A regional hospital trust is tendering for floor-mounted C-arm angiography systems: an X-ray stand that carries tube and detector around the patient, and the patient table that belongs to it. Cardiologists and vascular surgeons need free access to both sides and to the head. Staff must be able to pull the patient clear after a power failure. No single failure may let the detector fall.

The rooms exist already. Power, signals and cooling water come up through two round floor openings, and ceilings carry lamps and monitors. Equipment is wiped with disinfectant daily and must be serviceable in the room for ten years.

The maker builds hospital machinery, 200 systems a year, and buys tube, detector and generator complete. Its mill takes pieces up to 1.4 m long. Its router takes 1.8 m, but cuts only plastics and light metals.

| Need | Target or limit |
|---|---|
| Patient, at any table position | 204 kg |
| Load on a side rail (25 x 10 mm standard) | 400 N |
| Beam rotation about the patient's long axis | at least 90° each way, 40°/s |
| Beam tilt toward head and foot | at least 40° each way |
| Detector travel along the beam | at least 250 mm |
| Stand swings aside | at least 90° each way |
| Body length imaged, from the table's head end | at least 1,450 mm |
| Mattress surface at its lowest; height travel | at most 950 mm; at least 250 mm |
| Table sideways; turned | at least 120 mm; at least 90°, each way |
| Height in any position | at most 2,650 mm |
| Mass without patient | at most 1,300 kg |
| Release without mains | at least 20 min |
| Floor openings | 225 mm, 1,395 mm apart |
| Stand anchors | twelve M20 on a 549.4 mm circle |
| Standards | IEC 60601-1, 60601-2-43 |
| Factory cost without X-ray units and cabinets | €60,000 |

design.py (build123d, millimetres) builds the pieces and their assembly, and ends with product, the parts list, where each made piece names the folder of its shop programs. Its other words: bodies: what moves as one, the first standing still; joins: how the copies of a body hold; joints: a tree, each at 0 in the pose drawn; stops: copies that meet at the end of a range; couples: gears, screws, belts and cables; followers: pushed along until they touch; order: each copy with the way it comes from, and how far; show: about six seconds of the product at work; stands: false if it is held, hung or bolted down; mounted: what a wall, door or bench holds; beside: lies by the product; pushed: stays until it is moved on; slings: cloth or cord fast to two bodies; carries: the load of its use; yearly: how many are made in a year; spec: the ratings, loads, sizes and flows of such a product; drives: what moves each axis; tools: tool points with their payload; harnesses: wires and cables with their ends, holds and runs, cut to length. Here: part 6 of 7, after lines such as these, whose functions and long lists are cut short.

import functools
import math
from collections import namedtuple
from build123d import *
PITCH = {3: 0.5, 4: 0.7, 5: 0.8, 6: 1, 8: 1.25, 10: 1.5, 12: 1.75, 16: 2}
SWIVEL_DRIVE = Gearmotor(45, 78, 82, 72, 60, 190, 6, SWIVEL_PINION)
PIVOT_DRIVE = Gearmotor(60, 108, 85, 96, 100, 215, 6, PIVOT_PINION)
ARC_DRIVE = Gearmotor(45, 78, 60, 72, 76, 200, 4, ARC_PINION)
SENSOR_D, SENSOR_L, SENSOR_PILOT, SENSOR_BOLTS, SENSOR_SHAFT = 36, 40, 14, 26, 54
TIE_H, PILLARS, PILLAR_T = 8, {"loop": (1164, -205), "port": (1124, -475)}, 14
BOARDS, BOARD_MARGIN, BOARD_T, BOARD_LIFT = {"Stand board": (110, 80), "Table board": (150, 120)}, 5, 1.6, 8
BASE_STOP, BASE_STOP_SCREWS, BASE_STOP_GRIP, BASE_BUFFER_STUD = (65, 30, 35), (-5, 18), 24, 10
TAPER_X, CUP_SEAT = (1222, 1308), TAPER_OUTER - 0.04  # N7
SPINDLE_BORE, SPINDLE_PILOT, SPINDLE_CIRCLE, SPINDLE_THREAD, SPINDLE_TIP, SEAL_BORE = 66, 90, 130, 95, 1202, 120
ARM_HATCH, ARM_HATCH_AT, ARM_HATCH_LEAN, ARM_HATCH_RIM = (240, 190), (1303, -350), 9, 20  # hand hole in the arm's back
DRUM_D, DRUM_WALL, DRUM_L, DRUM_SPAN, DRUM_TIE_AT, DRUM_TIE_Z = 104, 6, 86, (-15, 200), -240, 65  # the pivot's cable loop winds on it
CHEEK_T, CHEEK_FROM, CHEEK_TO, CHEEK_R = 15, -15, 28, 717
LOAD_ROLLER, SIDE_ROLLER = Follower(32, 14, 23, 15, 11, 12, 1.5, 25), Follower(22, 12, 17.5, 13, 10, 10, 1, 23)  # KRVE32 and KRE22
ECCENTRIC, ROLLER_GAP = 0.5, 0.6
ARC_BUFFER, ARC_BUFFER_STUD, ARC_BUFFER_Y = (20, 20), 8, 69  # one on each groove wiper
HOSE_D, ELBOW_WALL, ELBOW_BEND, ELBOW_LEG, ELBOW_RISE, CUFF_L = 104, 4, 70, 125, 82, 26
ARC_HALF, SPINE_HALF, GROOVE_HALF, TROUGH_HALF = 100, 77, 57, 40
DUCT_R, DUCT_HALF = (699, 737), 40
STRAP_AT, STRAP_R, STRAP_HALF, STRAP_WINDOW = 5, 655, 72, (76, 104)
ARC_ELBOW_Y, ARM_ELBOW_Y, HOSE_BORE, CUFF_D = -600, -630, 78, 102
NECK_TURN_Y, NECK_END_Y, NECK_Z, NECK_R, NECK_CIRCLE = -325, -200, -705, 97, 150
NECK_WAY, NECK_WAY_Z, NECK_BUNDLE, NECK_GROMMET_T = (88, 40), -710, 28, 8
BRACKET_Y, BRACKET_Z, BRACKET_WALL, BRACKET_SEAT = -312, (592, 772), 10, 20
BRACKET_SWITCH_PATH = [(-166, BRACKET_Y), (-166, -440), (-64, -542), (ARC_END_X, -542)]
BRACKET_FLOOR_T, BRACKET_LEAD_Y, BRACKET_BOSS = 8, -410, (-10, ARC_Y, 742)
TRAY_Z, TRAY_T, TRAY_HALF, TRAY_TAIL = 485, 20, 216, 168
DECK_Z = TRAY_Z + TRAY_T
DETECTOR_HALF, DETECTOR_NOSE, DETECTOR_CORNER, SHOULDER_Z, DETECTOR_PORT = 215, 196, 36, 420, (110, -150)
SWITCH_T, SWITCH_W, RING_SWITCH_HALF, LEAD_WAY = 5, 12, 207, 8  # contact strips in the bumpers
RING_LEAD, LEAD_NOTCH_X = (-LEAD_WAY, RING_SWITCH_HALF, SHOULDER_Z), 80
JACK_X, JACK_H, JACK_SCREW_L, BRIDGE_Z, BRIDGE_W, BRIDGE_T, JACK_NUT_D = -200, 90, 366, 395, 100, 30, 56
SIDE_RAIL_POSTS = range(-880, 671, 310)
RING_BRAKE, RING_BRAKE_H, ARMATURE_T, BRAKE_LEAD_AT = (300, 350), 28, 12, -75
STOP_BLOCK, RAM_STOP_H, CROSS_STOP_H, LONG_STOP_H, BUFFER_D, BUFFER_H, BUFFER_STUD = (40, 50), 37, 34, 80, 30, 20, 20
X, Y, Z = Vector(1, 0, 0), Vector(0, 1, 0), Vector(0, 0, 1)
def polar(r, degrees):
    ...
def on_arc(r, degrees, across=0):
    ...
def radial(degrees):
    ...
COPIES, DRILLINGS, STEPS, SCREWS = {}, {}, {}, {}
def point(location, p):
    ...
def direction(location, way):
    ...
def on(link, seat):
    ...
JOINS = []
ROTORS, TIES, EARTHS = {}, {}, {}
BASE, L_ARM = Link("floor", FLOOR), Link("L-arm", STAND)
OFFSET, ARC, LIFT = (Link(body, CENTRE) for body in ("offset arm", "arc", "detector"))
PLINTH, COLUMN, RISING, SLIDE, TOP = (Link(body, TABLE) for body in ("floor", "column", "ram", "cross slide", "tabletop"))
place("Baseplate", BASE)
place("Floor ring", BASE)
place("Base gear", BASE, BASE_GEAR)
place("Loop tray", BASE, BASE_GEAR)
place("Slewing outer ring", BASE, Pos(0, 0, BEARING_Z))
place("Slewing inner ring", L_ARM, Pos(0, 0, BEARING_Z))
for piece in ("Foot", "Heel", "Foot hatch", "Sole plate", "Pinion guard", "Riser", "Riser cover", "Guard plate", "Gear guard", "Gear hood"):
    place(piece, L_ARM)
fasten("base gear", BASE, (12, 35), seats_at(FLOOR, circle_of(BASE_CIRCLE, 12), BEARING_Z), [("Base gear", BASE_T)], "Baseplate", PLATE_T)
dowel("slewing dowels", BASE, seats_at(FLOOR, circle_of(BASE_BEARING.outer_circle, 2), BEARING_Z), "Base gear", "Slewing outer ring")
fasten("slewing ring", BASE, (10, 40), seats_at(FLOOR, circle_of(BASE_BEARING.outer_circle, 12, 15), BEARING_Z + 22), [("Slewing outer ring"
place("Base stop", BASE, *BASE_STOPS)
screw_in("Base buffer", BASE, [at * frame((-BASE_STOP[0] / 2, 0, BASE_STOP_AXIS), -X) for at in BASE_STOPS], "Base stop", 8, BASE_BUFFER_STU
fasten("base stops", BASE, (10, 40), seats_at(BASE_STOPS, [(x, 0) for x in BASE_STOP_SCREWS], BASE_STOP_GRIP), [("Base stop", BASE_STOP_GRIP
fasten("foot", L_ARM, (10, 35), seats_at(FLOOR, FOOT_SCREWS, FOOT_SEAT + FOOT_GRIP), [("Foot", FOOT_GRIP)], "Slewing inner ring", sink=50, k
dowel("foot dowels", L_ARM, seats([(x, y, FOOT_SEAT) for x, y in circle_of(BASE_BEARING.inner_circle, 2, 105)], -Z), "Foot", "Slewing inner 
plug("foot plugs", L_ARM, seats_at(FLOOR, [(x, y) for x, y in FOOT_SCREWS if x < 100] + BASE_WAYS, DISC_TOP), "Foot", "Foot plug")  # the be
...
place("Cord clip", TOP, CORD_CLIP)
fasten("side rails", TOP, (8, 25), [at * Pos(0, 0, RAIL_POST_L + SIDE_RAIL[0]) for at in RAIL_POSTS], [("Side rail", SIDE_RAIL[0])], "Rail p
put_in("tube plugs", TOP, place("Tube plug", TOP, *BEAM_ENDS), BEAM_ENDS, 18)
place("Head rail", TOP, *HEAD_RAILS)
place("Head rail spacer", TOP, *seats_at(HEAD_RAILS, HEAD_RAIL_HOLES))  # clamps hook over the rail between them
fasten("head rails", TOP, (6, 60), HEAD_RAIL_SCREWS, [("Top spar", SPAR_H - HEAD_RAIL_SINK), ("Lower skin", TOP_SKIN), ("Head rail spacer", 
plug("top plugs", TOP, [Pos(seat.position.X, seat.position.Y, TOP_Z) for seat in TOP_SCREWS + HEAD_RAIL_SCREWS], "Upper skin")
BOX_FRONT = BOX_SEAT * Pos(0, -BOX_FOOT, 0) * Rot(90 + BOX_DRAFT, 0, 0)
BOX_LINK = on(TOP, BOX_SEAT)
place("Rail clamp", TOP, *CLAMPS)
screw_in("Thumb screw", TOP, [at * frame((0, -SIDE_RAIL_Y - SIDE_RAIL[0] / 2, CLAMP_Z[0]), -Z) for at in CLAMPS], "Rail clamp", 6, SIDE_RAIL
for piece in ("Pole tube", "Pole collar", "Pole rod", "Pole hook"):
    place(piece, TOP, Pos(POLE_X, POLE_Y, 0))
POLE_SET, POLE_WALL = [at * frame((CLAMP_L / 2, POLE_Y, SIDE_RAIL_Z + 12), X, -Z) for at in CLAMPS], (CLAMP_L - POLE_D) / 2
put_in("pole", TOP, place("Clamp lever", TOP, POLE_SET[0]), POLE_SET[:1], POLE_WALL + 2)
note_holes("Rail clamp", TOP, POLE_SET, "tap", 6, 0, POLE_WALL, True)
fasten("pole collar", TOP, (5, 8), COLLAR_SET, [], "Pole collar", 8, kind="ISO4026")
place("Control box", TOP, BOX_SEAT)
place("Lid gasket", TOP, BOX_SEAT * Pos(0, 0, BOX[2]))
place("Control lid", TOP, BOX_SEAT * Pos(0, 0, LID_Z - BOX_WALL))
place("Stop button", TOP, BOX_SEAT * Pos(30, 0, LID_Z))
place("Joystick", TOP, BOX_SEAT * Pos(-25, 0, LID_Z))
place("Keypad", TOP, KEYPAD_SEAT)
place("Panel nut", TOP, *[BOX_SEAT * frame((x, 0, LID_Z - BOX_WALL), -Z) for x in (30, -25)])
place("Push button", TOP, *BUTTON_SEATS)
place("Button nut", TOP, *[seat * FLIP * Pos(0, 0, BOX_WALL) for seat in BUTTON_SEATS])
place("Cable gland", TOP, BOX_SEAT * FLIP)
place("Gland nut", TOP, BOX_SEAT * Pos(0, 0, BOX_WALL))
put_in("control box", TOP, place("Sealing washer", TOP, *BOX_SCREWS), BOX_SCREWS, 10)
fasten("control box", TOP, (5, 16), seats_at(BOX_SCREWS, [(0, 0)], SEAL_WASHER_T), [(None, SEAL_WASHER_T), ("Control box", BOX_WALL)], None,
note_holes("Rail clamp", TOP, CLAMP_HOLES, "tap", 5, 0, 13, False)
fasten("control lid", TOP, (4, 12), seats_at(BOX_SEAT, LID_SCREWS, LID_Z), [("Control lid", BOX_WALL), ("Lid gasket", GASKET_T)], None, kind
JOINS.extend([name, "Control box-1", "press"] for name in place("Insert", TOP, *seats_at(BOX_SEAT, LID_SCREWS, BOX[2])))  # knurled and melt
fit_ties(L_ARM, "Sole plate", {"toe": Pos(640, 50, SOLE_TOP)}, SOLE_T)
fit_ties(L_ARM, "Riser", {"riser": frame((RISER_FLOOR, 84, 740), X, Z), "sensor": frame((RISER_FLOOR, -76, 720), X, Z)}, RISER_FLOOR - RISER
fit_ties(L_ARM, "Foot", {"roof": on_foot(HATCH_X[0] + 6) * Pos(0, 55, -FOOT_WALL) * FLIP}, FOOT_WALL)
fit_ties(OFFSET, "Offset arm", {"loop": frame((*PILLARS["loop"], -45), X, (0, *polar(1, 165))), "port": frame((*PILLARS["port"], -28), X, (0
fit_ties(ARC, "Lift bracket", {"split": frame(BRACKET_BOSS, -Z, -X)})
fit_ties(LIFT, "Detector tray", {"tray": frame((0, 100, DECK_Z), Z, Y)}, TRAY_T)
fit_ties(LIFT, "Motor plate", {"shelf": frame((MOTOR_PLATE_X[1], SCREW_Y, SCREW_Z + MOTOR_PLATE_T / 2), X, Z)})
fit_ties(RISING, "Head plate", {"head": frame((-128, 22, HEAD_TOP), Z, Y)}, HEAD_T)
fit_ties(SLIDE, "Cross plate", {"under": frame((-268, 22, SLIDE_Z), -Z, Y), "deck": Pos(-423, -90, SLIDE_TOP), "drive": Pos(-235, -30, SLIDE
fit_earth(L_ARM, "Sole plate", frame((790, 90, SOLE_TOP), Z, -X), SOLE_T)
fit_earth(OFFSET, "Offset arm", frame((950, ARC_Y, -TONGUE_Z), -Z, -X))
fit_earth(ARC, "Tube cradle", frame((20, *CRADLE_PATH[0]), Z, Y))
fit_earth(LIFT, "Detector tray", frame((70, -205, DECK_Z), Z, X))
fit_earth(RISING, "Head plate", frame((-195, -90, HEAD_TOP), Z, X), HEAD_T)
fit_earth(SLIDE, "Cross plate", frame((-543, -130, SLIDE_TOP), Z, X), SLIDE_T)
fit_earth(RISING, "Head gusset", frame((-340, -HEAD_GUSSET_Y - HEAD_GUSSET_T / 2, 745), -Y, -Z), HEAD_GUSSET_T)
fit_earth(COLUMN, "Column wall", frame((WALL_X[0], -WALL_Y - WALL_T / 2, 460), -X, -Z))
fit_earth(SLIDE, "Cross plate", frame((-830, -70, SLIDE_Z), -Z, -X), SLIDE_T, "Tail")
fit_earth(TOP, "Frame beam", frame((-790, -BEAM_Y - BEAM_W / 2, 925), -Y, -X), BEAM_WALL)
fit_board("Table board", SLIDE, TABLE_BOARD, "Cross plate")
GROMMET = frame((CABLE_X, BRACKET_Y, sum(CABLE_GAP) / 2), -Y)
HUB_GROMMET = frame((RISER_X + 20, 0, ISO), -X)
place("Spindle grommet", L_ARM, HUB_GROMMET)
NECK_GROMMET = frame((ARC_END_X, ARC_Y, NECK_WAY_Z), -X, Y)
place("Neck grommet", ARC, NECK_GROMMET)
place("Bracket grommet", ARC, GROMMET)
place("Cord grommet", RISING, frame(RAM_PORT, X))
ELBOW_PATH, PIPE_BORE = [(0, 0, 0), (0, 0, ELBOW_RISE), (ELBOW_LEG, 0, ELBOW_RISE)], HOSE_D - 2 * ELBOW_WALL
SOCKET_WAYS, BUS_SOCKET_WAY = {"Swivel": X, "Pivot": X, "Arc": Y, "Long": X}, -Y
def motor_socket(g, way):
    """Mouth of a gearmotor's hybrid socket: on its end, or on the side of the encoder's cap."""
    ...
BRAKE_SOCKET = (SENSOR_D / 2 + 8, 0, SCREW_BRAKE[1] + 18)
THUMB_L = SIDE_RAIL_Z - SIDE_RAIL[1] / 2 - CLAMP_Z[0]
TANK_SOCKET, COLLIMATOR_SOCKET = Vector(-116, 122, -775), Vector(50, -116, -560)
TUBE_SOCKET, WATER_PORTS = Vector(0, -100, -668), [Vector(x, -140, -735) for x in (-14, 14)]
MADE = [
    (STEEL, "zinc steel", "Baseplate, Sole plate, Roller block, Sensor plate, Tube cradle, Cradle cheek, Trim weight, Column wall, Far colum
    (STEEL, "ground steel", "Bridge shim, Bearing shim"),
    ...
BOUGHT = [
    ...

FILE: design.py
    ({"Flat detector": 22000}, "flat X-ray detector 31 cm, water-cooled, with scatter grid and touch sensor", "aluminium", "#c4c6c8 paint"),
    ({"Brake rail": 1220, "Brake carriage": 1100}, "linear brake on its rail 25, 380 long, spring-applied, holds 1200 N, released by 24 V 18 W", "steel", "ground steel"),
    ({"Ring brake": 4800, "Brake armature": 2300}, "hollow tooth brake 300 x 350 x 40, spring-applied, holds 2500 N m, released by 24 V 36 W, with absolute ring encoder, CANopen, made to order", "steel", "blackened steel"),
    ({"Cross scale": 25, "Read head": 90}, "absolute magnetic linear encoder, self-adhesive tape 350 long, 24 V CANopen", "aluminium", "black plastic"),
    ({"Rack shim": 3}, "peelable shim washer 6.4 x 18 x 2", "steel", "bright steel"),
    ({"Edge band": 320}, "edge band 40 x 1, cut to 7500", "ABS", "#24272d plastic"),
    ({"Keypad": 45}, "sealed self-adhesive keypad, 12 keys, 24 V CANopen", "PC", "#e9e5da plastic"),
    ({"Lift buffer": 20}, "rubber buffer 20 x 30, stud M6", "rubber", "black rubber"),
    ({"End buffer": 35}, "rubber buffer 30 x 20, stud M8", "rubber", "black rubber"),
    ({"Base buffer": 45}, "rubber buffer 30 x 20 with a steel striking plate, stud M8 x 10", "rubber", "black rubber"),
    ({"Arc buffer": 15}, "rubber buffer 20 x 20, stud M6 x 8", "rubber", "black rubber"),
    ({"Trough filler": 830}, "self-adhesive silicone foam strip with a smooth skin, 58 x 28, cut to 2040", "foam", "#dde0de plastic"),
    ({"End filler": 28}, "self-adhesive silicone foam strip with a smooth skin, 19 x 28, cut to 210", "foam", "#dde0de plastic"),
    ({"Bellows": 1500}, "folding bellows 660 x 500, coated cloth", "fabric", "#b9ab98 plastic"),  # its cloth is 0.5 thick and opens at a seam
    *(({piece: 10}, "pleated slot bellows 30 x 16, coated cloth, 28 to 340 long", "fabric", "#e9e5da plastic") for piece in SLOT_COVERS),
    *(({piece: grams}, f"self-adhesive safety contact strip {size}, normally closed, opens at 10 N, 24 V 0.5 A, with lead", "TPE", "black rubber")
      for piece, grams, size in (("Tray switch", 80, "12 x 5, 1330 long"), ("Ring switch", 95, "12 x 5, 1590 long"), ("Bracket switch", 20, "8 x 5, 445 long"))),
    ({"Foot plug": 1}, "flush hole plug 25", "silicone rubber", "#e9e5da plastic"),
    ({"Hole plug": 1}, "flush hole plug 20", "silicone rubber", "#24272d plastic"),
    ({"Tube plug": 20}, "ribbed end cap for tube 70 x 50 x 6", "LDPE", "#cfc6b8 plastic"),
    ({"Tie mount": 3}, "screw-on saddle for cable ties, 28 x 16, M5", "PA6", "black plastic"),
    ({"Spindle grommet": 55}, "slit cable grommet, 66 outside, for a bundle of 37", "rubber", "black rubber"),
    ({"Bracket grommet": 7}, "slit cable grommet, 28 outside, for a bundle of 20", "rubber", "black rubber"),
    ({"Cord grommet": 3}, "cable sleeve grommet for a 16 hole and a cord of 9", "rubber", "black rubber"),
    ({"Board standoff": 2}, "hexagon standoff M3 x 8, male-female", "brass", "brass"),
    ({"Thumb screw": 18}, "star knob 32 with stud M6", "steel", "black plastic"),
    ({"Clamp lever": 22}, "adjustable clamping lever 45 with stud M6", "steel", "black plastic"),
    ({"Cord clip": 3}, "sprung cross clip for a bar of 20 and a cord of 7", "PA6", "grey plastic"),
    ({"Stop button": 60}, "latching mushroom stop switch for a 22 mm hole, with panel seal, IP67, two positive-opening NC contacts, 24 V 2 A", "PA6", "red plastic"),
    ({"Joystick": 70}, "joystick 22 mm with boot and panel seal, IP67, Hall effect, hold-to-run, with a button in its knob, 24 V CANopen", "PA6", "#4a4680 plastic"),
    ({"Panel nut": 4}, "panel nut M22x1.5", "PA6", "black plastic"),
    ({"Push button": 12}, "recessed push button 16 mm with panel seal, IP67, momentary NO, 24 V 2 A", "stainless steel", "stainless steel"),
    ({"Button nut": 3}, "panel nut M16x1", "brass", "brass"),
    ({"Cable gland": 7}, "cable gland M16x1.5 with sealing ring, IP68, for a cord of 4.5 to 10", "PA6", "grey plastic"),
    ({"Gland nut": 1}, "gland lock nut M16x1.5", "PA6", "grey plastic"),
    ({"Sealing washer": 2}, "sealing washer 5 x 16 x 2 with a bonded EPDM face", "stainless steel", "stainless steel"),
    ({"Back-up battery": 520}, "back-up battery pack LiFePO4 25.6 V 1.5 Ah, 5 A, with its own 24 V charger and protection", "ABS", "black plastic"),
    ({"Foot switch": 1400}, "double medical foot switch, IPX8, a normally open contact in each pedal, M12 socket", "aluminium", "grey paint"),
]
PIECES = {name: {"folder": name.lower().replace(" ", "_"), "material": material, "finish": finish} for material, finish, names in MADE for name in names.split(", ")}
PIECES |= {name: {"bought": sold, "material": material, "finish": finish, "grams": grams} for parts, sold, material, finish in BOUGHT for name, grams in parts.items()}
PIECES |= {name: {"bought": f"{kind} M{d}x{length}", "finish": "zinc steel"} for name, (kind, d, length) in SCREWS.items()}
PIECES |= {name: {"bought": sold} for name, sold in {"Dowel": "ISO2338 8x24", "Insert": "INSERT M4x8", "Stop bolt": "ISO4017 M16x55", "Stop bolt nut": "ISO7040 M16"}.items()}
PIECES |= {f"{name} roller nut": {"bought": f"ISO4032 M{f.stud}x{f.pitch}", "finish": "blackened steel"} for name, f in (("Load", LOAD_ROLLER), ("Side", SIDE_ROLLER))}
PIECES["Edge band"]["flexible"] = True


def thread(piece, male, d, start, end, pitch=None):
    ends = [[0, 0, p] if isinstance(p, (int, float)) else list(p) for p in (start, end)]
    PIECES[piece].setdefault("threads", []).append({"male": male, "d": d, "pitch": pitch or PITCH[d], "from": ends[0], "to": ends[1]})


for piece, holes in DRILLINGS.items():
    for hole in holes:
        if hole.kind == "tap" and "bought" in PIECES[piece]:
            thread(piece, False, hole.d, hole.at, hole.at + hole.way * hole.depth)

for piece, d, length in (("Lift buffer", 6, 12), ("End buffer", 8, BUFFER_STUD), ("Base buffer", 8, BASE_BUFFER_STUD), ("Arc buffer", 6, ARC_BUFFER_STUD), ("Board standoff", 3, 6), ("Thumb screw", 6, THUMB_L), ("Clamp lever", 6, POLE_WALL)):
    thread(piece, True, d, 0, -length)
for piece, f in (("Load roller", LOAD_ROLLER), ("Side roller", SIDE_ROLLER)):
    thread(piece, True, f.stud, (ECCENTRIC, 0, -f.collar_l), (ECCENTRIC, 0, -f.length), f.pitch)
thread("Board standoff", False, 3, BOARD_LIFT, BOARD_LIFT - 6)
thread("Pivot spindle", True, SPINDLE_THREAD, 0, TAPER_X[0] - SPINDLE_TIP + 2, 2)
thread("Lock nut", False, SPINDLE_THREAD, 0, 17, 2)
thread("Ball screw", True, 16, 0, -380, 5)
thread("Ball nut", False, 16, 10, -40, 5)
thread("Ball screw", True, 12, 28, 40, 1)
thread("Support sleeve", False, 12, 31, 39, 1)
thread("Jack screw", True, 36, 0, JACK_SCREW_L, 6)
thread("Jack nut", False, 36, 30, -BRIDGE_T, 6)
thread("Motor pulley", False, 4, (0, 4, 17), (0, 10, 17))
thread("Screw pulley", False, 4, (0, 5, 17), (0, 11, 17))
thread("Panel nut", False, 22, 0, 6, 1.5)
for piece, nut, length, height, pitch in (("Push button", "Button nut", 12, 3, 1), ("Cable gland", "Gland nut", 9, 5, 1.5)):
    thread(piece, True, 16, 0, -length, pitch)
    thread(nut, False, 16, 0, height, pitch)
for piece in ("Stop button", "Joystick"):
    thread(piece, True, 22, 0, -16, 1.5)


def every(piece):
    return [f"{piece}-{k + 1}" for k in range(len(COPIES[piece]))]


def spot(link, *p):
    return [round(v, 4) for v in point(link.frame, Vector(*p))]


def way_of(link, way):
    return [round(v, 7) for v in direction(link.frame, way)]


def put(what, link=BASE, way=Z, travel=300):
    """A step of assembly: a piece's copies, one copy, or a group."""
    names = [name for item in what.split(", ") for name in (every(item) if item in COPIES else [item])]
    return [{"put": names, "path": [way_of(link, move) for move in way]} if isinstance(way, list) else {"put": names, "from": way_of(link, way), "travel": travel}]


def steps(*items):
    return [step for item in items for step in (STEPS[item] if isinstance(item, str) else item)]


def group(name, first, *items):
    return [{"group": name, "steps": [{"put": put(first)[0]["put"]}, *steps(*items)]}]


def led_in(label, link, first, then):
    """Small parts that go in round a corner: seen from its seat, each comes out by first, and on by the moves that then gives for its place."""
    at = lambda piece, _, k: (link.frame.inverse() * COPIES[piece][int(k) - 1][1]).position
    return [new for step in STEPS[label] for name in step["put"] for new in put(name, link, [first, *then(at(*name.rpartition("-")))])]


def by_arm_hatch(at):
    return [Y * (ARM_HATCH_AT[1] - at.Y), X * 300]


def by_column_end(at):
    return [X * math.copysign(500, at.X)]


def drive_group(name, link, way):
    return group(f"{name.lower()} drive", f"{name} gearmotor, {name} output shaft", put(f"{name} pinion", link, way, 80), f"{name.lower()} pinion")


def sensor_steps(name, k, link, way, pinion=None):
    return steps(put(f"Angle sensor-{k}, Sensor shaft-{k}", link, -way, 130), f"{name} sensor case", put(pinion or f"Sensor pinion-{k}", link, way, 50), f"{name} sensor")


def elbow_steps(k):
    link = ELBOWS[k - 1][1]
    return group(link.body, f"Hose elbow-{k}", put(f"Swivel ring-{2 * k - 1}", link, X, 60), put(f"Swivel ring-{2 * k}", link, -X, 60)) + put("@" + link.body, link, Z, 30) + STEPS[f"{link.body} rings"]


def cover_group(label, cover):
    return group(label, cover, f"{label} spacers")


STAND_ORDER = steps(
    [{"put": ["Baseplate-1"]}], put("Floor ring"), put("Loop tray"), put("Base gear"), "base gear", "slewing dowels", put("Slewing outer ring, Slewing inner ring"), "slewing ring",
    put("Base stop"), "base stops", "Base buffer in Base stop",
    group("sole", "Sole plate", "ties in Sole plate", "earth of Sole plate"), cover_group("pinion guard", "Pinion guard"),
    group("L-arm", "Foot", "foot dowels", "ties in Foot", "heel dowels", put("Heel", L_ARM, X), "heel", "riser dowels", put("Riser"), "riser", "sole dowels", put("@sole", way=-Z), "sole plate", put("@pinion guard", way=-Z), "pinion guard"),
    put("@L-arm"), "foot", "foot plugs",
    group("swivel sensor", "Sensor foot", sensor_steps("swivel", 1, L_ARM, -Z)), put("@swivel sensor", L_ARM, [Z * 44, -Y * 31, Z * 200]), "sensor foot",
    drive_group("Swivel", L_ARM, -Z), put("@swivel drive"), "swivel gearmotor",
    "ties in Riser", "Board standoff in Riser", put("Stand board", L_ARM, X, 150), "Stand board",
    drive_group("Pivot", L_ARM, -X), put("@pivot drive", L_ARM, X, 200), "pivot gearmotor", sensor_steps("pivot", 2, L_ARM, -X),
    "pivot stop", put("Guard plate", L_ARM, -X, 50), put("Gear hood", L_ARM, -X, 60),
    group("pivot", "Pivot housing", put("Bearing cone-2, Bearing cup-2", OFFSET, X, 60), put("Lip seal", OFFSET, X, 30), put("Pivot spindle", OFFSET, X, 200),
          put("Bearing cone-1, Bearing cup-1", OFFSET, -X, 70), put("Lock nut", OFFSET, -X, 30), put("Cable drum", OFFSET, -X), "cable drum"),
    group("offset arm", "Offset arm", led_in("ties in Offset arm", OFFSET, X * 25, by_arm_hatch), "earth of Offset arm", "cheek dowels", put("@pivot", OFFSET, X, 240), put("Pivot gear", OFFSET, X, 80), "pivot gear"),
    put("@offset arm", OFFSET, -X, 100), "spindle",
    cover_group("gear guard", "Gear guard"), put("@gear guard", way=-Z), "gear guard",
    group("inner cheek", "Inner cheek", "Inner cheek rollers", "Inner cheek wipers"), put("@inner cheek", OFFSET, Y, 30), "Inner cheek",
    group("arc", "Arc", put("Inner track-1, Outer track-1", ARC, Y, 60), put("Inner track-2, Outer track-2", ARC, -Y, 60), "inner tracks", "outer tracks", "arc stops", put("Arc gear", ARC, X, 150), "arc gear",
          put("Side track-1", ARC, Y, 60), put("Side track-2", ARC, -Y, 60), put("Trough filler", ARC, X, 300), put("End filler", ARC, X, 300), "arc dowels"),
    put("@arc", ARC, -Y),
    group("outer cheek", "Outer cheek", "Outer cheek rollers", "Outer cheek wipers"), put("@outer cheek", OFFSET, -Y, 60), "Outer cheek",
    group("arc drive", "Arc gearmotor, Arc output shaft", put("Sensor plate", OFFSET, Y, 60), "sensor plate", sensor_steps("arc", 3, OFFSET, Y, "Arc sensor pinion"), put("Arc pinion", OFFSET, Y, 60), "arc pinion"),
    put("@arc drive", OFFSET, [X * 25, Z * 550]), "arc gearmotor",
    group("upper block", "Roller block-1", "side rollers 1"), put("@upper block", OFFSET, radial(CHEEK_TO), 100),
    group("lower block", "Roller block-2", "side rollers 2"), put("@lower block", OFFSET, radial(CHEEK_FROM), 100), "roller blocks",
    put("End wiper-1", OFFSET, [radial(CHEEK_TO + 90) * 10, radial(CHEEK_TO) * 150]), put("End wiper-2", OFFSET, [radial(CHEEK_FROM - 90) * 10, radial(CHEEK_FROM) * 150]), "end wipers",
    group("cradle", "Tube cradle", put("Cradle cheek-1", ARC, X), put("Cradle cheek-2", ARC, -X)),
    group("X-ray head", "Tube neck", put("@cradle", ARC, Y), "cradle", "earth of Tube cradle", put("Bowl post", way=-Z), "bowl posts", put("X-ray tube"), "X-ray tube", put("High-voltage tank", ARC, Y), "High-voltage tank",
          put("Heat exchanger", ARC, [-Y * 20, Z * 300]), "Heat exchanger", put("Collimator"), "collimator", put("Neck grommet", ARC, X, 30)),
    group("rear tube cover", "Rear tube cover", put("Upper rim-1"), put("Lower rim-1", way=-Z)),
    group("front tube cover", "Front tube cover", put("Upper rim-2"), put("Lower rim-2", way=-Z)),
    group("covered head", "@X-ray head", put("@rear tube cover", ARC, X, 300), put("@front tube cover", ARC, -X), "upper rims", "lower rims",
          put("Tube cap"), "tube cap", put("Tube bowl", way=-Z), "tube bowl"),  # at service they come off with the pivot at 90 degrees
    put("@covered head", ARC, -X), "tube neck", put("Neck strip", ARC, -X - Y, 60),
    group("bracket", "Lift bracket", "ties in Lift bracket"), put("@bracket", ARC, -X), "lift bracket", put("Bracket cover", ARC, -X - Y, 60), "bracket cover",
    group("saddle", "Lift saddle", put("Nut block", ARC, Y), "nut block", put("Lift carriage", ARC, Y), "Lift carriages"),
    put("@saddle", ARC, Y), "lift saddle",
    group("spine", "Lift spine", put("Lift rail", LIFT, -Y), "Lift rails", put("Gusset", LIFT, Y), "gussets"),
    put("@spine", way=-Z, travel=600),
    group("ball screw", "Ball screw, Ball nut"), put("@ball screw"), "ball nut",
    group("lift drive", "Motor plate", "ties in Motor plate", put("Screw support, Support sleeve"), "screw support", put("Lift motor, Lift motor shaft", way=-Z), "lift motor"),
    put("@lift drive"), "motor plate", put("Screw key", LIFT, X, 10),
    group("belt", "Screw pulley, Motor pulley", [{"put": ["Lift belt-1"], "in_place": "wound"}]), put("@belt", travel=100), "pulleys",  # the endless belt is laid round both pulleys
    put("Brake plate"), "brake plate", put("Screw brake, Brake hub"), "screw brake",
    group("weight", "Trim weight", "Lift buffer in Trim weight"), put("@weight", LIFT, -Y), "trim weight",
    group("tray", "Detector tray", "Lift buffer in Detector tray", "earth of Detector tray", "ties in Detector tray", put("Hood post"), "hood posts", put("Tray switch", way=-Z, travel=30)), put("@tray", way=-Z), "tray",
    group("detector", "Flat detector", put("Ring switch", way=-Z), put("Collision ring", way=-Z)), put("Upper bumper", way=-Z), put("@detector", way=-Z), "detector",
    put("Hose flange", OFFSET, -Y), "hose flange", put("Hose saddle", ARC, -radial(STRAP_AT), 100), "hose saddle",
    elbow_steps(1), elbow_steps(2),  # the harnesses are laid by now, with lift, bracket, collar, riser and both hatches still open
    put("Spindle grommet", L_ARM, X, 30), put("Bracket grommet", ARC, Y, 40), put("Arm hatch", on(OFFSET, ARM_HATCH_SEAT), travel=10), "arm hatch",
    group("bracket floor", "Bracket floor", put("Bracket switch", ARC, -X - Y, 60)), put("@bracket floor", way=-Z, travel=30), "bracket floor", put("Bracket bumper", way=-Z, travel=30),
    put("Lift panel", travel=700), put("Lift header", LIFT, -Y), "lift panel",
    put("Upper slot cover-1, Lower slot cover-1", ARC, X, 60), put("Upper slot cover-2, Lower slot cover-2", ARC, -X, 60),
    group("lift cover", "Lift band", put("Lift cover", LIFT, Y)), put("@lift cover", travel=700), "lift band",
    put("Detector hood", LIFT, [Y * 60, Z * 150]), "hood",
    cover_group("Inner collar cover", "Inner collar cover"), put("@Inner collar cover", OFFSET, Y, 130), "Inner collar cover",
    cover_group("Outer collar cover", "Outer collar cover"), put("@Outer collar cover", OFFSET, -Y, 130), "Outer collar cover",
    cover_group("riser cover", "Riser cover"), put("@riser cover", L_ARM, X), "riser cover", put("Foot hatch", travel=30), "foot hatch",
)
TABLE_ORDER = steps(
    group("plinth", "Table plate", "table dowels", "brake dowels", "table stop", put("Table outer ring, Table inner ring"), "table bearing"), put("@plinth"), put("Ring brake"), "ring brake", put("Bearing shim"),
    group("far wall", "Far column wall", put("Ram stop-3", way=-Y), "fixed ram stop"),
    group("turret", "Turret plate", "turret dowels", "wall dowels", "armature dowels", put("Stop bolt"), put("Stop bolt nut", way=-Z), put("Cable tray", way=-Z), "cable tray", put("Cable sleeve")),
    group("ram weldment", "Ram", put("Head plate", way=-X), put("Nose plate", way=X), put("Head gusset", way=-Z)),
    group("nut bridge", "Nut bridge", put("Jack nut"), "jack nut"),
    group("upper stop", "Ram stop-1", put("End buffer-1", way=-Z, travel=25)), group("lower stop", "Ram stop-2", put("End buffer-2", travel=25)),
    group("ram", "@ram weldment", put("Cord grommet", way=-X, travel=20), put("Ram rail-1, Ram rail-2", way=Y), put("Ram rail-3, Ram rail-4", way=-Y), "Ram rails", put("Ram carriage", way=-Z, travel=320),
          put("@upper stop", way=Y), "upper ram stop", put("Screw jack, Jack screw", way=-Z, travel=500), "screw jack", put("@nut bridge", way=-Z),
          put("Cross rail"), "Cross rails", put("Cross carriage", way=Y, travel=400), put("Brake rail"), "Brake rails", put("Brake carriage", way=Y, travel=400), put("Cross scale"),
          "Cross stops on Nose plate", "End buffer in Cross stop", "ties in Head plate", "earth of Head plate", "earth of Head gusset"),
    group("column", "@turret", put("Column wall"), "Column wall", put("@far wall"), put(", ".join(every("Cover post")[:4]), way=Y), put(", ".join(every("Cover post")[4:]), way=-Y), "cover posts",
          "earth of Column wall", put("Bellows frame"), put("Bellows"), put("@ram", travel=600), "Ram carriages", "Far column wall", "bellows frame", put("Bridge shim", way=-X, travel=150), "nut bridge",
          put("@lower stop", way=[-Z * 40, Y * 200]), "lower ram stop", put("Brake armature", way=-Z), led_in("brake armature", COLUMN, Z * 50, by_column_end)),
    put("@column"), led_in("turret", COLUMN, Z * 60, by_column_end), put("Column tie", way=[Z * 4.5, X * 300]), "column tie", put("Toe guard", way=-X), "toe guard",
    put("Near guide hood, Far guide hood"), "guide hoods",
    drive_group("Long", SLIDE, Z),
    group("cross slide", "Cross plate", put("Long carriage"), "Long carriages", "Cross stops on Cross plate", put("Read head", way=-Z), "read head", "ties in Cross plate", "earth of Cross plate",
          put("Cross plate beam-1", way=Y), put("Cross plate beam-2", way=-Y), "cross plate beams", put("Skirt strap-1", way=Y), put("Skirt strap-2", way=-Y), "skirt straps"),
    group("frame weldment", "Rack beam", put("Frame bar, Frame tie"), put("Frame beam", way=-Y), put("Stop lug", way=Y, travel=100), "rail posts"),
    group("frame", "@frame weldment", put("Long rail", way=-Z), "Long rails", put("Rack shim", way=-Y, travel=30), put("Long rack", way=-Y, travel=30), "long rack", "earth of Frame beam"),
    group("slides", "@cross slide", put("@frame", way=-X, travel=2200), "Long stops on Cross plate", "End buffer in Long stop", put("@long drive", way=[-Y * 20, Z * 200]), "long gearmotor"),
    put("@slides"), "Cross carriages", "Brake carriages",
    put("Back-up battery"), "battery", "Board standoff in Cross plate", put("Table board"), "Table board",
    group("control lid", "Control lid", put("Stop button, Joystick", BOX_LINK), put("Panel nut", BOX_LINK, -Z)),
    group("control box", "Rail clamp-2", put("Control box", way=-Y), "control box", put("Keypad", on(TOP, BOX_FRONT)),
          put("Push button", on(TOP, BOX_FRONT), travel=40), put("Button nut", on(TOP, BOX_FRONT), -Z, 25), put("Cable gland", BOX_LINK, -Z), put("Gland nut", BOX_LINK, travel=10),
          put("Insert", BOX_LINK), put("Lid gasket", BOX_LINK), put("@control lid", BOX_LINK), "control lid"),
    "tube plugs", put("Corner cover", way=-X - Y), "corner cover", put("Cord clip", way=-Y, travel=30), put("Side rail-1", way=Y), put("Side rail-2", way=-Y), "side rails",
    put("@control box", way=-X, travel=500), put("Rail clamp-1", way=-X), "Thumb screw in Rail clamp", put("Slide cover", way=-X, travel=850), "slide cover",
    group("tabletop", "Lower skin", put("Top spar"), put("Top core-1"), put("Top core-2"), put("Upper skin"), [{"put": ["Edge band-1"], "in_place": "wound"}], put("Head rail spacer", way=-Z), put("Head rail", way=-Z), "head rails"),
    put("@tabletop"), "tabletop", "top plugs",
    group("pole", "Pole tube", put("Pole collar")), put("@pole"), "pole",
    group("hook", "Pole rod", put("Pole hook")), put("@hook"), "pole collar", put("Mattress"),
    put("Pedestal cover-1", way=X, travel=400), put("Pedestal cover-2", way=-X, travel=400), "pedestal covers", put("Foot switch"),
)
for first, second, how in (
    ("Floor ring-1", "Baseplate-1", "glue"), ("Loop tray-1", "Baseplate-1", "glue"), ("Lip seal-1", "Pivot housing-1", "press"), ("Lift cover-1", "Lift band-1", "glue"),
    ("Rear tube cover-1", "Upper rim-1", "glue"), ("Rear tube cover-1", "Lower rim-1", "glue"), ("Front tube cover-1", "Upper rim-2", "glue"), ("Front tube cover-1", "Lower rim-2", "glue"),
    ("Upper bumper-1", "Detector tray-1", "glue"), ("Collision ring-1", "Flat detector-1", "glue"), ("Gear hood-1", "Guard plate-1", "glue"),
    ("Tray switch-1", "Detector tray-1", "glue"), ("Upper bumper-1", "Tray switch-1", "glue"), ("Ring switch-1", "Flat detector-1", "glue"),
    ("Bracket switch-1", "Bracket floor-1", "glue"), ("Bracket bumper-1", "Bracket floor-1", "glue"),  # by adhesive tape
    *((cover, other, "glue") for piece, far in zip(SLOT_COVERS, ("Trim weight-1", "Detector tray-1")) for cover in every(piece) for other in ("Lift saddle-1", far)),
    ("Ram-1", "Head plate-1", "weld"), ("Ram-1", "Nose plate-1", "weld"), *((gusset, other, "weld") for gusset in every("Head gusset") for other in ("Ram-1", "Head plate-1")),
    *((cheek, "Tube cradle-1", "weld") for cheek in every("Cradle cheek")), ("Stop lug-1", "Frame beam-1", "weld"),
    ("Cable sleeve-1", "Turret plate-1", "glue"), ("Cross scale-1", "Head plate-1", "glue"), ("Edge band-1", "Top core-1", "glue"), ("Keypad-1", "Control box-1", "glue"),
    *((bar, f"{beam}-1", "weld") for bar in ("Frame bar-1", "Frame tie-1") for beam in BEAM_PAIR),
    *((post, f"{BEAM_PAIR[k // len(SIDE_RAIL_POSTS)]}-1", "weld") for k, post in enumerate(every("Rail post"))),
    *((cap, f"{BEAM_PAIR[k % 2]}-1", "press") for k, cap in enumerate(every("Tube plug"))),
    *((cone, "Pivot spindle-1", "press") for cone in every("Bearing cone")), *((cup, "Pivot housing-1", "press") for cup in every("Bearing cup")),
    *((track, "Arc-1", "glue") for piece in ("Outer track", "Side track", "Trough filler", "End filler") for track in every(piece)),
    *((spar, layer, "glue") for spar in every("Top spar") for layer in ("Lower skin-1", "Upper skin-1", *every("Top core"))),
    ("Top core-1", "Lower skin-1", "glue"), ("Top core-2", "Top core-1", "glue"), ("Upper skin-1", "Top core-2", "glue"), ("Mattress-1", "Upper skin-1", "rests"),
    ("Bellows-1", "Bellows frame-1", "glue"), ("Bellows-1", "Head plate-1", "glue"), ("Neck strip-1", "Tube neck-1", "glue"),  # by adhesive tape, renewed at service
    ("Spindle grommet-1", "Pivot spindle-1", "press"), ("Neck grommet-1", "Tube neck-1", "press"), ("Bracket grommet-1", "Lift bracket-1", "press"),
    ("Cord grommet-1", "Ram-1", "press"), ("Cord clip-1", CORD_POST, "clamp"), ("Pole collar-1", "Pole tube-1", "glue"), ("Pole hook-1", "Pole rod-1", "weld"),
):
    JOINS.append([first, second, how])
BODIES = {"floor": []}
for piece, places in COPIES.items():
    for name, (body, _) in zip(every(piece), places):
        BODIES.setdefault(body, []).append(name)


def joint(name, kind, on, link, axis, travel=None, at=(0, 0, 0), **more):
    return {"name": name, "type": kind, "on": on.body, "moves": link.body, "at": spot(link, at), "axis": way_of(link, axis), **({"range": travel} if travel else {}), **more}


def geared(rotor, axis, ratio, pinion, wheel, **more):
    return {"follows": rotor, "drive": axis, "ratio": ratio, "between": [pinion, wheel], **more}


def drive(axis, by, rated, peak, speed):
    return {"joint": axis, "by": [f"{name}-1" for name in by], "rated": rated, "peak": peak, "speed": speed, "brake": True}


# The cabinets and chillers, with mains switch and breakers, stand in another room. All lines are clamped in the floor duct under the two plates.
# Servo amplifiers, 400 V with 24 V brake outputs: swivel 1.5 A, pivot 4.5 A, arc 2.5 A, detector lift 1 A; one hybrid cable each.
# Inverter, 400 V 1.5 A: screw jack, with brake, encoder and limit switches. 24 V and CAN: collimator, and the brake and encoder of the ball screw; 24 V and data: detector.
# Generator: high-voltage tank (100 kW in pulses, 32 A rms) with kV, mA and temperature returned, filament 5 A, anode drive 4 A. The oil pump has 230 V 1 A of its own;
# the housing's thermal and pressure switches, in series, block the generator.
# 24 V, fused at 1 A on the stand board: three axis sensors.
# 24 V, fused on the table board: tabletop drive (3.5 A with its brake, 6.6 A for seconds) at 6.3 A slow; its logic, the cross scale, the control box and the battery's charger at 1 A.
# Stop: each contact of the stop switch holds one force-guided relay on the table board. Their first poles, in series, carry the tabletop drive's power and brake.
# Guard: the touch sensors of collimator and detector, the bumpers' three contact strips and the three limit contacts, all in series, hold the stand board's two relays,
# and by CLEAR a third in the tabletop drive's supply.
# On both boards the second poles close the cabinet's two enable loops. An open loop drops the other drives' contactor and sets their brakes;
# the cabinet starts again only if it finds the loops joined by the relays' rest contacts.
# Back-off: while held, this button bridges the guard, never the stop. The cabinet reads BACK_OFF, and allows only a tenth of the speed, away from the touch or limit.
# Rescue: with or without mains, stop or bus, this button puts the back-up battery on FREE, which opens the tabletop drive's clutch, the cross lock and,
# through a diode terminal in the floor duct, the ring brake: 2.7 A, for half an hour. The top is then pulled or swung clear by hand.
# The foot switch makes the exposure, each pedal on a pair of its own to the generator.
# The keypad chooses the joystick's axis, and has a key of its own for the ring brake (1.5 A).
# The joystick's button floats the top: it opens the tabletop drive's clutch (0.4 A) and the cross lock (0.75 A) alone.
# Each link of stand and table has an earth wire and a screw of its own.
# Water runs from the chillers through one pair of hoses to the heat exchanger, and through another to the detector.
BUS = ["+24V", "GND", "CANH", "CANL"]
LOOPS = ["LOOP_A", "ENABLE_A", "LOOP_B", "ENABLE_B", "CLEAR", "BACK_OFF"]
SUPPLY = ["+24V_IN", "GND"]
STAND_FEED, TABLE_FEED = SUPPLY + BUS[2:] + LOOPS + ["TOUCH"], BUS[2:] + LOOPS + ["FLOAT", "FREE"]
GUARD = ["TOUCH", "STRIP_1", "STRIP_2", "STRIP_3", "LIMIT_1", "LIMIT_2", "GUARD"]
GUARD_CONTACTS = [GUARD[k:k + 2] for k in range(6)]
STRIP_NETS = sum(GUARD_CONTACTS[:3], [])
BOX_NETS = {"joystick": BUS, "stop": ["+24V", "COIL_A", "COIL_B", "GND"], "back-off": ["+24V", "BACK_OFF"], "rescue": ["RESCUE", "GND"]}
BOX_PINS = {f"{name}.{k}": net for name, nets in BOX_NETS.items() for k, net in enumerate(nets, 1)}
CANOPEN = ["SHIELD", *BUS]  # M12, CiA 303-1
DRIVE_NETS = ["+24V_DRIVE", "GND", "GND", "RELEASE"]  # M12 L-coded: motor on 1 and 3, clutch on 4 and 2
LOCK_NETS, BATTERY_NETS = ["RELEASE", "GND"], ["BATTERY", "GND", "+24V"]
PHASES, BRAKE, TOUCH = ["U", "V", "W", "PE"], ["BRAKE+", "BRAKE-"], ["TOUCH_A", "TOUCH_B"]
SERVO = PHASES + BRAKE + ["DATA+", "DATA-"]
EARTH_WIRE = "2.5 mm2 green-yellow flex"
COLOURS = ["brown", "white", "yellow", "green", "grey", "pink", "blue", "red", "black", "violet", "orange", "grey-pink"]


def end(copy, by, link, at, out, **ways):
    return {"on": copy, "by": by, "at": spot(link, at), "out": way_of(link, Vector(out).normalized()), **{key: way_of(link, way) for key, way in ways.items()}}


def floor_end(link, at=(0, 0, 0)):
    return {"by": "open", "at": spot(link, at), "out": [0, 0, 1]}


def motor_end(name, link, seat, g, by="M17 8", **ways):
    way = SOCKET_WAYS[name]
    return end(f"{name} gearmotor-1", by, on(link, seat), motor_socket(g, way), way, **ways) | THREADED


def sensor_end(k, link, seat, degrees):
    return end(f"Angle sensor-{k}", "lead", on(link, seat), (*polar(SENSOR_D / 2, degrees), 10 - SENSOR_L), polar(1, degrees))


def board_ends(piece, **refs):
    return {name: {"board": f"{piece}-1", "ref": ref, "keyed": "labelled, and cut to length"} | THREADED for name, ref in refs.items()}


def earth_ends(pieces):
    return {f"{piece} earth": end(EARTHS[piece][0], "ring M5", EARTHS[piece][1], (0, 0, 0), X, row=Z) | {"after": step} for piece, step in pieces.items()}


def earth_wires(first, pieces):
    return [["PE", f"floor.{pin}", f"{piece} earth.1", EARTH_WIRE] for pin, piece in enumerate(pieces, first)]


def tied(**bundles):
    return {key: {"tie": TIES[key][0], "at": spot(on(BASE, TIES[key][1]), 0, 0, TIE_H + d / 2), "along": way_of(on(BASE, TIES[key][1]), X)} for key, d in bundles.items()}


def hold(link, at, along, **how):
    return {**how, "at": spot(link, at), "along": way_of(link, along)}


def run(start, length, link, points, finish, **dress):
    return {"via": [start, length, *[spot(link, p) for p in points], finish], **dress}


def cable(start, finish, mm2, nets, amps=0.1, own=False, first=1, loads={}, build="in twisted pairs", **size):
    """A screened cable; the pins of start count from first, own nets carry the name of the far end, and loads gives the amps of further cores."""
    cores = [[f"{finish} {net}" if own and net != "PE" else net, str(first + k), str(k + 1), "green-yellow" if net == "PE" else COLOURS[k], loads.get(net, amps if k < 2 or net == "W" else 0.1)] for k, net in enumerate(nets)]
    return {"kind": f"{len(nets)}x{mm2} screened robot cable, {build}", "from": start, "to": finish, "cores": cores, **size}


def hybrid(finish, mm2, d, amps, pair_amps, nets=SERVO):
    return cable("floor", finish, mm2, nets, amps, True, loads=dict.fromkeys(nets[4:6], pair_amps), build="hybrid 600 V: four power cores, the others in pairs with a screen each", d=d)


def water(finish, d, bore):
    return {"kind": f"PU hose {d}x{bore}", "d": d, "from": "floor", "to": finish}


def through(coupling, lines, first=1):
    """Cables from the floor, parted at a plug pair: the lengths before it, and those behind it."""
    before, behind = [], []
    for line in lines:
        cores = list(enumerate(line.get("cores", []), first))
        before.append(line | {"to": coupling} | ({"cores": [[net, a, str(pin), *rest] for pin, (net, a, _, *rest) in cores]} if cores else {}))
        behind.append(line | {"from": coupling} | ({"cores": [[net, str(pin), b, *rest] for pin, (net, _, b, *rest) in cores]} if cores else {}))
        first += len(cores)
    return before, behind


def couplings(side, other):
    """One half of the plug pairs behind the arm's hatch: a modular connector, and a block of four dry-break water couplings."""
    half = lambda name, by, z: {"by": by, "body": OFFSET.body, "at": spot(OFFSET, 1170, -340, z), "out": way_of(OFFSET, Vector(*polar(side, 80))), "row": way_of(OFFSET, Vector(*polar(1, -10))), "mates": f"{other}.{name}"} | THREADED
    return {"coupling": half("coupling", "heavy-duty 60", -33) | {"amps": 40}, "water": half("water", "fitting", 20) | {"pitch": 16}}


def spiral(radii, heights, start, step):
    return [(*polar(r, start + k * step), z) for k, (r, z) in enumerate(zip(radii, heights))]


def coil(start):
    """A turn of slack inside the ram."""
    return [(*polar(50 if k else 25, start + 90 * k), 140 + 95 * k) for k in range(5)]


def duct(way):
    return [on_arc(695, STRAP_AT + 1.5 * way, -15), on_arc(716, STRAP_AT + 6 * way, 15), *[on_arc(sum(DUCT_R) / 2, a * way) for a in range(21, 82, 10)]]


THREADED = {"fitted_in_place": True}  # the housing goes on after the line is drawn through
ON_BENCH = THREADED | {"after": "Collimator-1"}  # the head gets its lines before its covers; they are drawn up the arc as it is fitted
STAND_EARTHS, ARC_EARTHS = {"Sole plate": "@swivel drive", "Offset arm": "@offset arm"}, {"Tube cradle": "Collimator-1", "Detector tray": "@tray"}  # each with the step after which it is screwed on
TABLE_EARTHS = {"Head plate": "@ram", "Cross plate": "Table board-1"}
TANK_WIRES = [("INVERTER_A", 16, "black", 32), ("INVERTER_B", 16, "brown", 32), ("PE", 16, "green-yellow", 0), ("FILAMENT_A", 0.75, "red", 5), ("FILAMENT_B", 0.75, "blue", 5)]
TANK_SENSE = cable("floor", "tank", 0.5, ["KV+", "KV-", "MA+", "MA-", "TEMP_A", "TEMP_B"], 0.1, True)
for pin, core in enumerate(TANK_SENSE["cores"], len(TANK_WIRES) + 1):
    core[2] = str(pin)
ARC_WIRES = [*((net, f"tank.{pin}", f"{mm2} mm2 {colour} flex 600 V", amps) for pin, (net, mm2, colour, amps) in enumerate(TANK_WIRES, 1)), *(("PE", f"{piece} earth.1", EARTH_WIRE, 0) for piece in ARC_EARTHS)]
STRIP_PIN = len(ARC_WIRES) + 1
ARC_CABLES = through("coupling", [
    hybrid("lift", 0.5, 8.5, 1, 0.3),
    cable("floor", "screw brake", 0.14, BUS + BRAKE, 0.1, True, loads=dict.fromkeys(BRAKE, 0.3)),
    hybrid("tube", 0.75, 9.5, 4, 1, PHASES + ["PUMP_L", "PUMP_N", "THERMAL_A", "THERMAL_B"]),
    TANK_SENSE,
    cable("floor", "collimator", 0.25, BUS + TOUCH, 1, True),
    cable("floor", "detector", 0.25, BUS + ["TX+", "TX-", "RX+", "RX-"] + TOUCH, 0.9, True, build="in pairs with a screen each", d=7.5),
], STRIP_PIN + len(STRIP_NETS))
ARC_HOSES = through("water", [water("flow", 10, 6.5), water("return", 10, 6.5), water("detector flow", 6, 4), water("detector return", 6, 4)])
DRUM = on(L_ARM, DRUM_SEAT)
STAND_HARNESS = {
    "name": "Stand",
    "after": "@arc drive",
    "ends": {
        "floor": floor_end(BASE, (-80, 0, 0)) | {"out": way_of(BASE, Vector(0, *polar(1, 12)))},
        "swivel": motor_end("Swivel", L_ARM, SWIVEL_SEAT, SWIVEL_DRIVE),
        "pivot": motor_end("Pivot", L_ARM, PIVOT_SEAT, PIVOT_DRIVE),
        "arc": motor_end("Arc", OFFSET, ARC_SEAT, ARC_DRIVE, exit=-X),
        "swivel sensor": sensor_end(1, L_ARM, SWIVEL_SENSOR, 20),
        "pivot sensor": sensor_end(2, L_ARM, PIVOT_SENSOR, 180),
        "arc sensor": sensor_end(3, OFFSET, ARC_SENSOR, 90),
        **board_ends("Stand board", feed="J1", in1="J2", in2="J3", in3="J4", strips="J5"),
        **earth_ends(STAND_EARTHS),
        **couplings(1, "Arc"),
    },
    "holds": {
        **tied(roof=40, toe=40, riser=36, sensor=9, loop=37),
        "knee": hold(L_ARM, (1465, 8, 310), Z),
        "hub": hold(on(L_ARM, HUB_GROMMET), (0, 0, 10), Z, by="Spindle grommet-1", after="Spindle grommet-1"),
        "drum": hold(DRUM, ((DRUM_D + 37) / 2, 0, DRUM_TIE_Z), Y, tie="Cable drum-1"),
    },
    "runs": [
        # Swivel and pivot are each crossed in an untied spiral round the axis, which winds and unwinds.
        run("floor", 1030, L_ARM, [*spiral((82, 90, 105, 115, 115, 115, 115, 110, 105), (13, 28, 42, 46, 50, 55, 60, 62, 62), 129, -45), (0, 108, 62), (85, 82, 72), (172, 47, 98)], "roof"),
        run("roof", 400, L_ARM, [(320, 32, 108), (450, 42, 92)], "toe", cover="ties"),
        run("toe", 230, L_ARM, [(715, 0, 98)], "swivel"),
        run("swivel sensor", 330, L_ARM, [(400, 72, 95)], "toe"),
        run("toe", 155, L_ARM, [], "Sole plate earth"),
        run("toe", 975, L_ARM, [(900, 15, 88), (1260, 15, 88), (1405, 15, 150)], "knee", cover="ties"),
        run("knee", 235, L_ARM, [(1459, 0, 450)], "pivot"),
        run("knee", 250, L_ARM, [(1466, -24, 460), (1452, -29, 508)], "feed"),
        run("knee", 280, L_ARM, [(1492, -20, 440), (1486, -35, 492), (1455, -52, 518)], "in1"),
        run("knee", 465, L_ARM, [(1488, 20, 440), (1492, 45, 520), (1465, 69, 600), (1432, 82, 680)], "riser", cover="ties"),
        run("riser", 435, L_ARM, [(1442, 86, 830), (1485, 76, 945), (1490, 36, 1015), (1455, 8, 1056)], "hub", cover="ties"),
        run("in2", 150, L_ARM, [], "sensor"),
        run("in3", 150, L_ARM, [], "sensor"),
        run("strips", 156, L_ARM, [], "sensor"),
        run("sensor", 170, L_ARM, [], "pivot sensor"),
        run("sensor", 445, L_ARM, [(1462, -76, 840), (1485, -68, 950), (1480, -28, 1025)], "hub"),
        run("hub", 345, DRUM, [(-10, 8, -70), (-12, 2, -10), (5, -30, 35), (45, -42, 58)], "drum", cover="ties"),
        run("drum", 960, DRUM, spiral((77, 84, 91, *8 * [92]), (66, 66, 61, 55, 50, 45, 39, 34, 29, 23, 18), 45, 45), "loop"),
        run("loop", 670, OFFSET, [(1150, -290, -70), (1080, -400, -30), (1020, -455, 30), (945, -458, 62), (900, -472, 125)], "arc"),
        run("loop", 520, OFFSET, [(1150, -290, -75), (1080, -400, -65), (1020, -460, -55), (930, -465, -60)], "arc sensor"),
        run("loop", 490, OFFSET, [(1150, -290, -80), (1030, -425, -85), (940, -435, -98), (908, -435, -120)], "Offset arm earth"),
        run("loop", 78, OFFSET, [], "coupling"),
        run("loop", 160, OFFSET, [], "water"),
    ],
    "wires": [*([net, f"floor.{100 + pin}", f"coupling.{pin}", size, amps] for pin, (net, _, size, amps) in enumerate(ARC_WIRES, 1)), *earth_wires(111, STAND_EARTHS)],
    "cables": [
        hybrid("swivel", 0.5, 8.5, 1.5, 0.4),
        hybrid("pivot", 0.75, 9.5, 4.5, 0.9),
        hybrid("arc", 0.5, 8.5, 2.5, 0.5),
        cable("floor", "feed", 0.14, STAND_FEED, 0.3),
        *(cable(f"in{k}", f"{axis} sensor", 0.14, BUS + GUARD_CONTACTS[k + 2]) for k, axis in enumerate(("swivel", "pivot", "arc"), 1)),
        cable("coupling", "strips", 0.14, STRIP_NETS, first=STRIP_PIN),
        *ARC_CABLES[0], *ARC_HOSES[0],
    ],
}
ARC_HARNESS = {
    "name": "Arc",
    "after": "@arc elbow",  # elbows and hose are slid over its lines, and then screwed on
    "ends": {
        **couplings(-1, "Stand"),
        "lift": end("Lift motor-1", "M17 8", on(LIFT, MOTOR_SEAT), (0, 0, -160), -Z) | THREADED | {"after": "@lift drive"},
        "tube": end("X-ray tube-1", "M17 8", ARC, TUBE_SOCKET, -Y) | ON_BENCH,
        "tank": end("High-voltage tank-1", "M40 12", ARC, TANK_SOCKET, -X, exit=Z) | ON_BENCH,
        "collimator": end("Collimator-1", "M12 8", ARC, COLLIMATOR_SOCKET, -Y, exit=-Z) | ON_BENCH,
        "flow": end("Heat exchanger-1", "fitting", ARC, WATER_PORTS[0], -Y) | ON_BENCH,
        "return": end("Heat exchanger-1", "fitting", ARC, WATER_PORTS[1], -Y) | ON_BENCH,
        "detector": end("Flat detector-1", "M23 12", LIFT, (*DETECTOR_PORT, TRAY_Z), Z) | THREADED,
        **{name: end("Flat detector-1", "fitting", LIFT, Vector(*DETECTOR_PORT, TRAY_Z) + Vector(*polar(24, a)), Z) | THREADED for name, a in (("detector flow", 60), ("detector return", 120))},
        "screw brake": end("Screw brake-1", "M8 6", on(LIFT, BRAKE_SEAT), BRAKE_SOCKET, X) | THREADED,
        "bracket strip": end("Bracket switch-1", "lead", ARC, (BRACKET_SWITCH_PATH[0][0] + SWITCH_T / 2, BRACKET_LEAD_Y, BRACKET_Z[0] - BRACKET_FLOOR_T / 2), X),
        "tray strip": end("Tray switch-1", "lead", LIFT, (LEAD_WAY, TRAY_HALF, TRAY_Z + SWITCH_W / 2), -Y),
        "ring strip": end("Ring switch-1", "lead", LIFT, RING_LEAD, Z),
        **earth_ends(ARC_EARTHS),
    },
    "holds": {
        **tied(port=35, split=20, shelf=6, tray=6),
        **{elbow.body: hold(elbow, Vector(ELBOW_PATH[-1]) - X * CUFF_L / 2, X * (-1) ** k, by=f"Hose elbow-{k + 1}") for k, (_, elbow) in enumerate(ELBOWS)},
        "strap": hold(ARC, on_arc(STRAP_R, STRAP_AT, -ARC_HALF - 12), Y),
        "mouth": hold(on(ARC, NECK_GROMMET), (0, 0, NECK_GROMMET_T / 2), Z, by="Neck grommet-1", after="Neck grommet-1"),
        "neck": hold(ARC, (0, -305, NECK_Z - 3), Y),
        "fork": hold(LIFT, (*DETECTOR_PORT, 610), -Z),
        "bracket": hold(on(ARC, GROMMET), (0, 0, 10), -Z, by="Bracket grommet-1", after="Bracket grommet-1"),
    },
    "runs": [
        run("coupling", 79, OFFSET, [], "port"),
        run("water", 155, OFFSET, [], "port"),
        # From here to the arc's two ends, 2.6 m or more, no line is tied or gripped: each shares the elbows' turn along its whole length.
        run("port", 335, OFFSET, [(1138, -560, -12), (1135, -650, -5), (1135, -700, 40)], "arm elbow"),
        run("arm elbow", 820, OFFSET, [(1120, -740, 300), (950, -715, 405), (770, -690, 320)], "arc elbow", cover=f"white conduit {HOSE_BORE}"),  # the cuffs grip the hose, and the lines lie loose in it
        run("arc elbow", 225, ARC, [on_arc(668, STRAP_AT + 2, -232), on_arc(655, STRAP_AT, -170)], "strap"),
        run("strap", 1188, ARC, duct(-1)[:-1], "mouth"),
        run("mouth", 192, ARC, [(32, -403, NECK_WAY_Z)], "neck"),
        run("neck", 165, ARC, [], "tube"),
        run("neck", 175, ARC, [], "flow"),
        run("neck", 175, ARC, [], "return"),
        run("neck", 275, ARC, [(28, -200, -692), (48, -150, -650)], "collimator"),
        run("neck", 610, ARC, [(-25, -200, -695), (-80, -125, -665), (-155, -65, -628), (-168, 0, -616), (-172, 80, -638)], "tank", cover="twisted"),
        run("neck", 200, ARC, [(14, -205, -672), (18, -168, -648)], "Tube cradle earth"),
        run("strap", 1205, ARC, duct(1), "split"),
        run("split", 200, ARC, [(-112, -402, 708)], "bracket"),
        run("split", 240, ARC, [(-75, -430, 690), (-110, -415, 605)], "bracket strip"),
        run("bracket", 505, LIFT, [(-134, -225, 698), (-95, -150, 680), (-10, -128, 670), (70, -160, 710)], "lift"),
        run("bracket", 810, LIFT, [(-138, -225, 692), (-108, -140, 650), (0, -110, 625), (110, -140, 690), (140, -197, 820)], "shelf"),
        run("shelf", 170, LIFT, [(125, -197, 1120)], "screw brake"),
        run("bracket", 530, LIFT, [(-135, -225, 705), (-95, -155, 745), (0, -130, 770), (90, -140, 690)], "fork"),
        run("fork", 62, LIFT, [], "detector"),
        run("fork", 135, LIFT, [], "detector flow"),
        run("fork", 135, LIFT, [], "detector return"),
        run("fork", 145, LIFT, [(112, -178, 565), (112, -203, 525)], "Detector tray earth"),
        run("fork", 350, LIFT, [(100, -135, 550), (LEAD_NOTCH_X, -76, DECK_Z + LEAD_WAY), (15, 30, 516)], "tray"),
        run("tray", 122, LIFT, [], "tray strip"),
        run("tray", 195, LIFT, [(-8, 185, 518), (-8, 207, 485)], "ring strip"),
    ],
    "wires": [[net, f"coupling.{pin}", *rest] for pin, (net, *rest) in enumerate(ARC_WIRES, 1)],
    "cables": [
        *(cable("coupling", f"{name} strip", 0.14, GUARD_CONTACTS[k], first=STRIP_PIN + 2 * k, d=3.5) for k, name in enumerate(("bracket", "tray", "ring"))),
        *ARC_CABLES[1], *ARC_HOSES[1],
    ],
}

LID_OPEN = THREADED | {"after": "Panel nut-1"}
BRAKE_LEAD = on(PLINTH, SWIVEL_LOCK * Rot(0, 0, BRAKE_LEAD_AT))
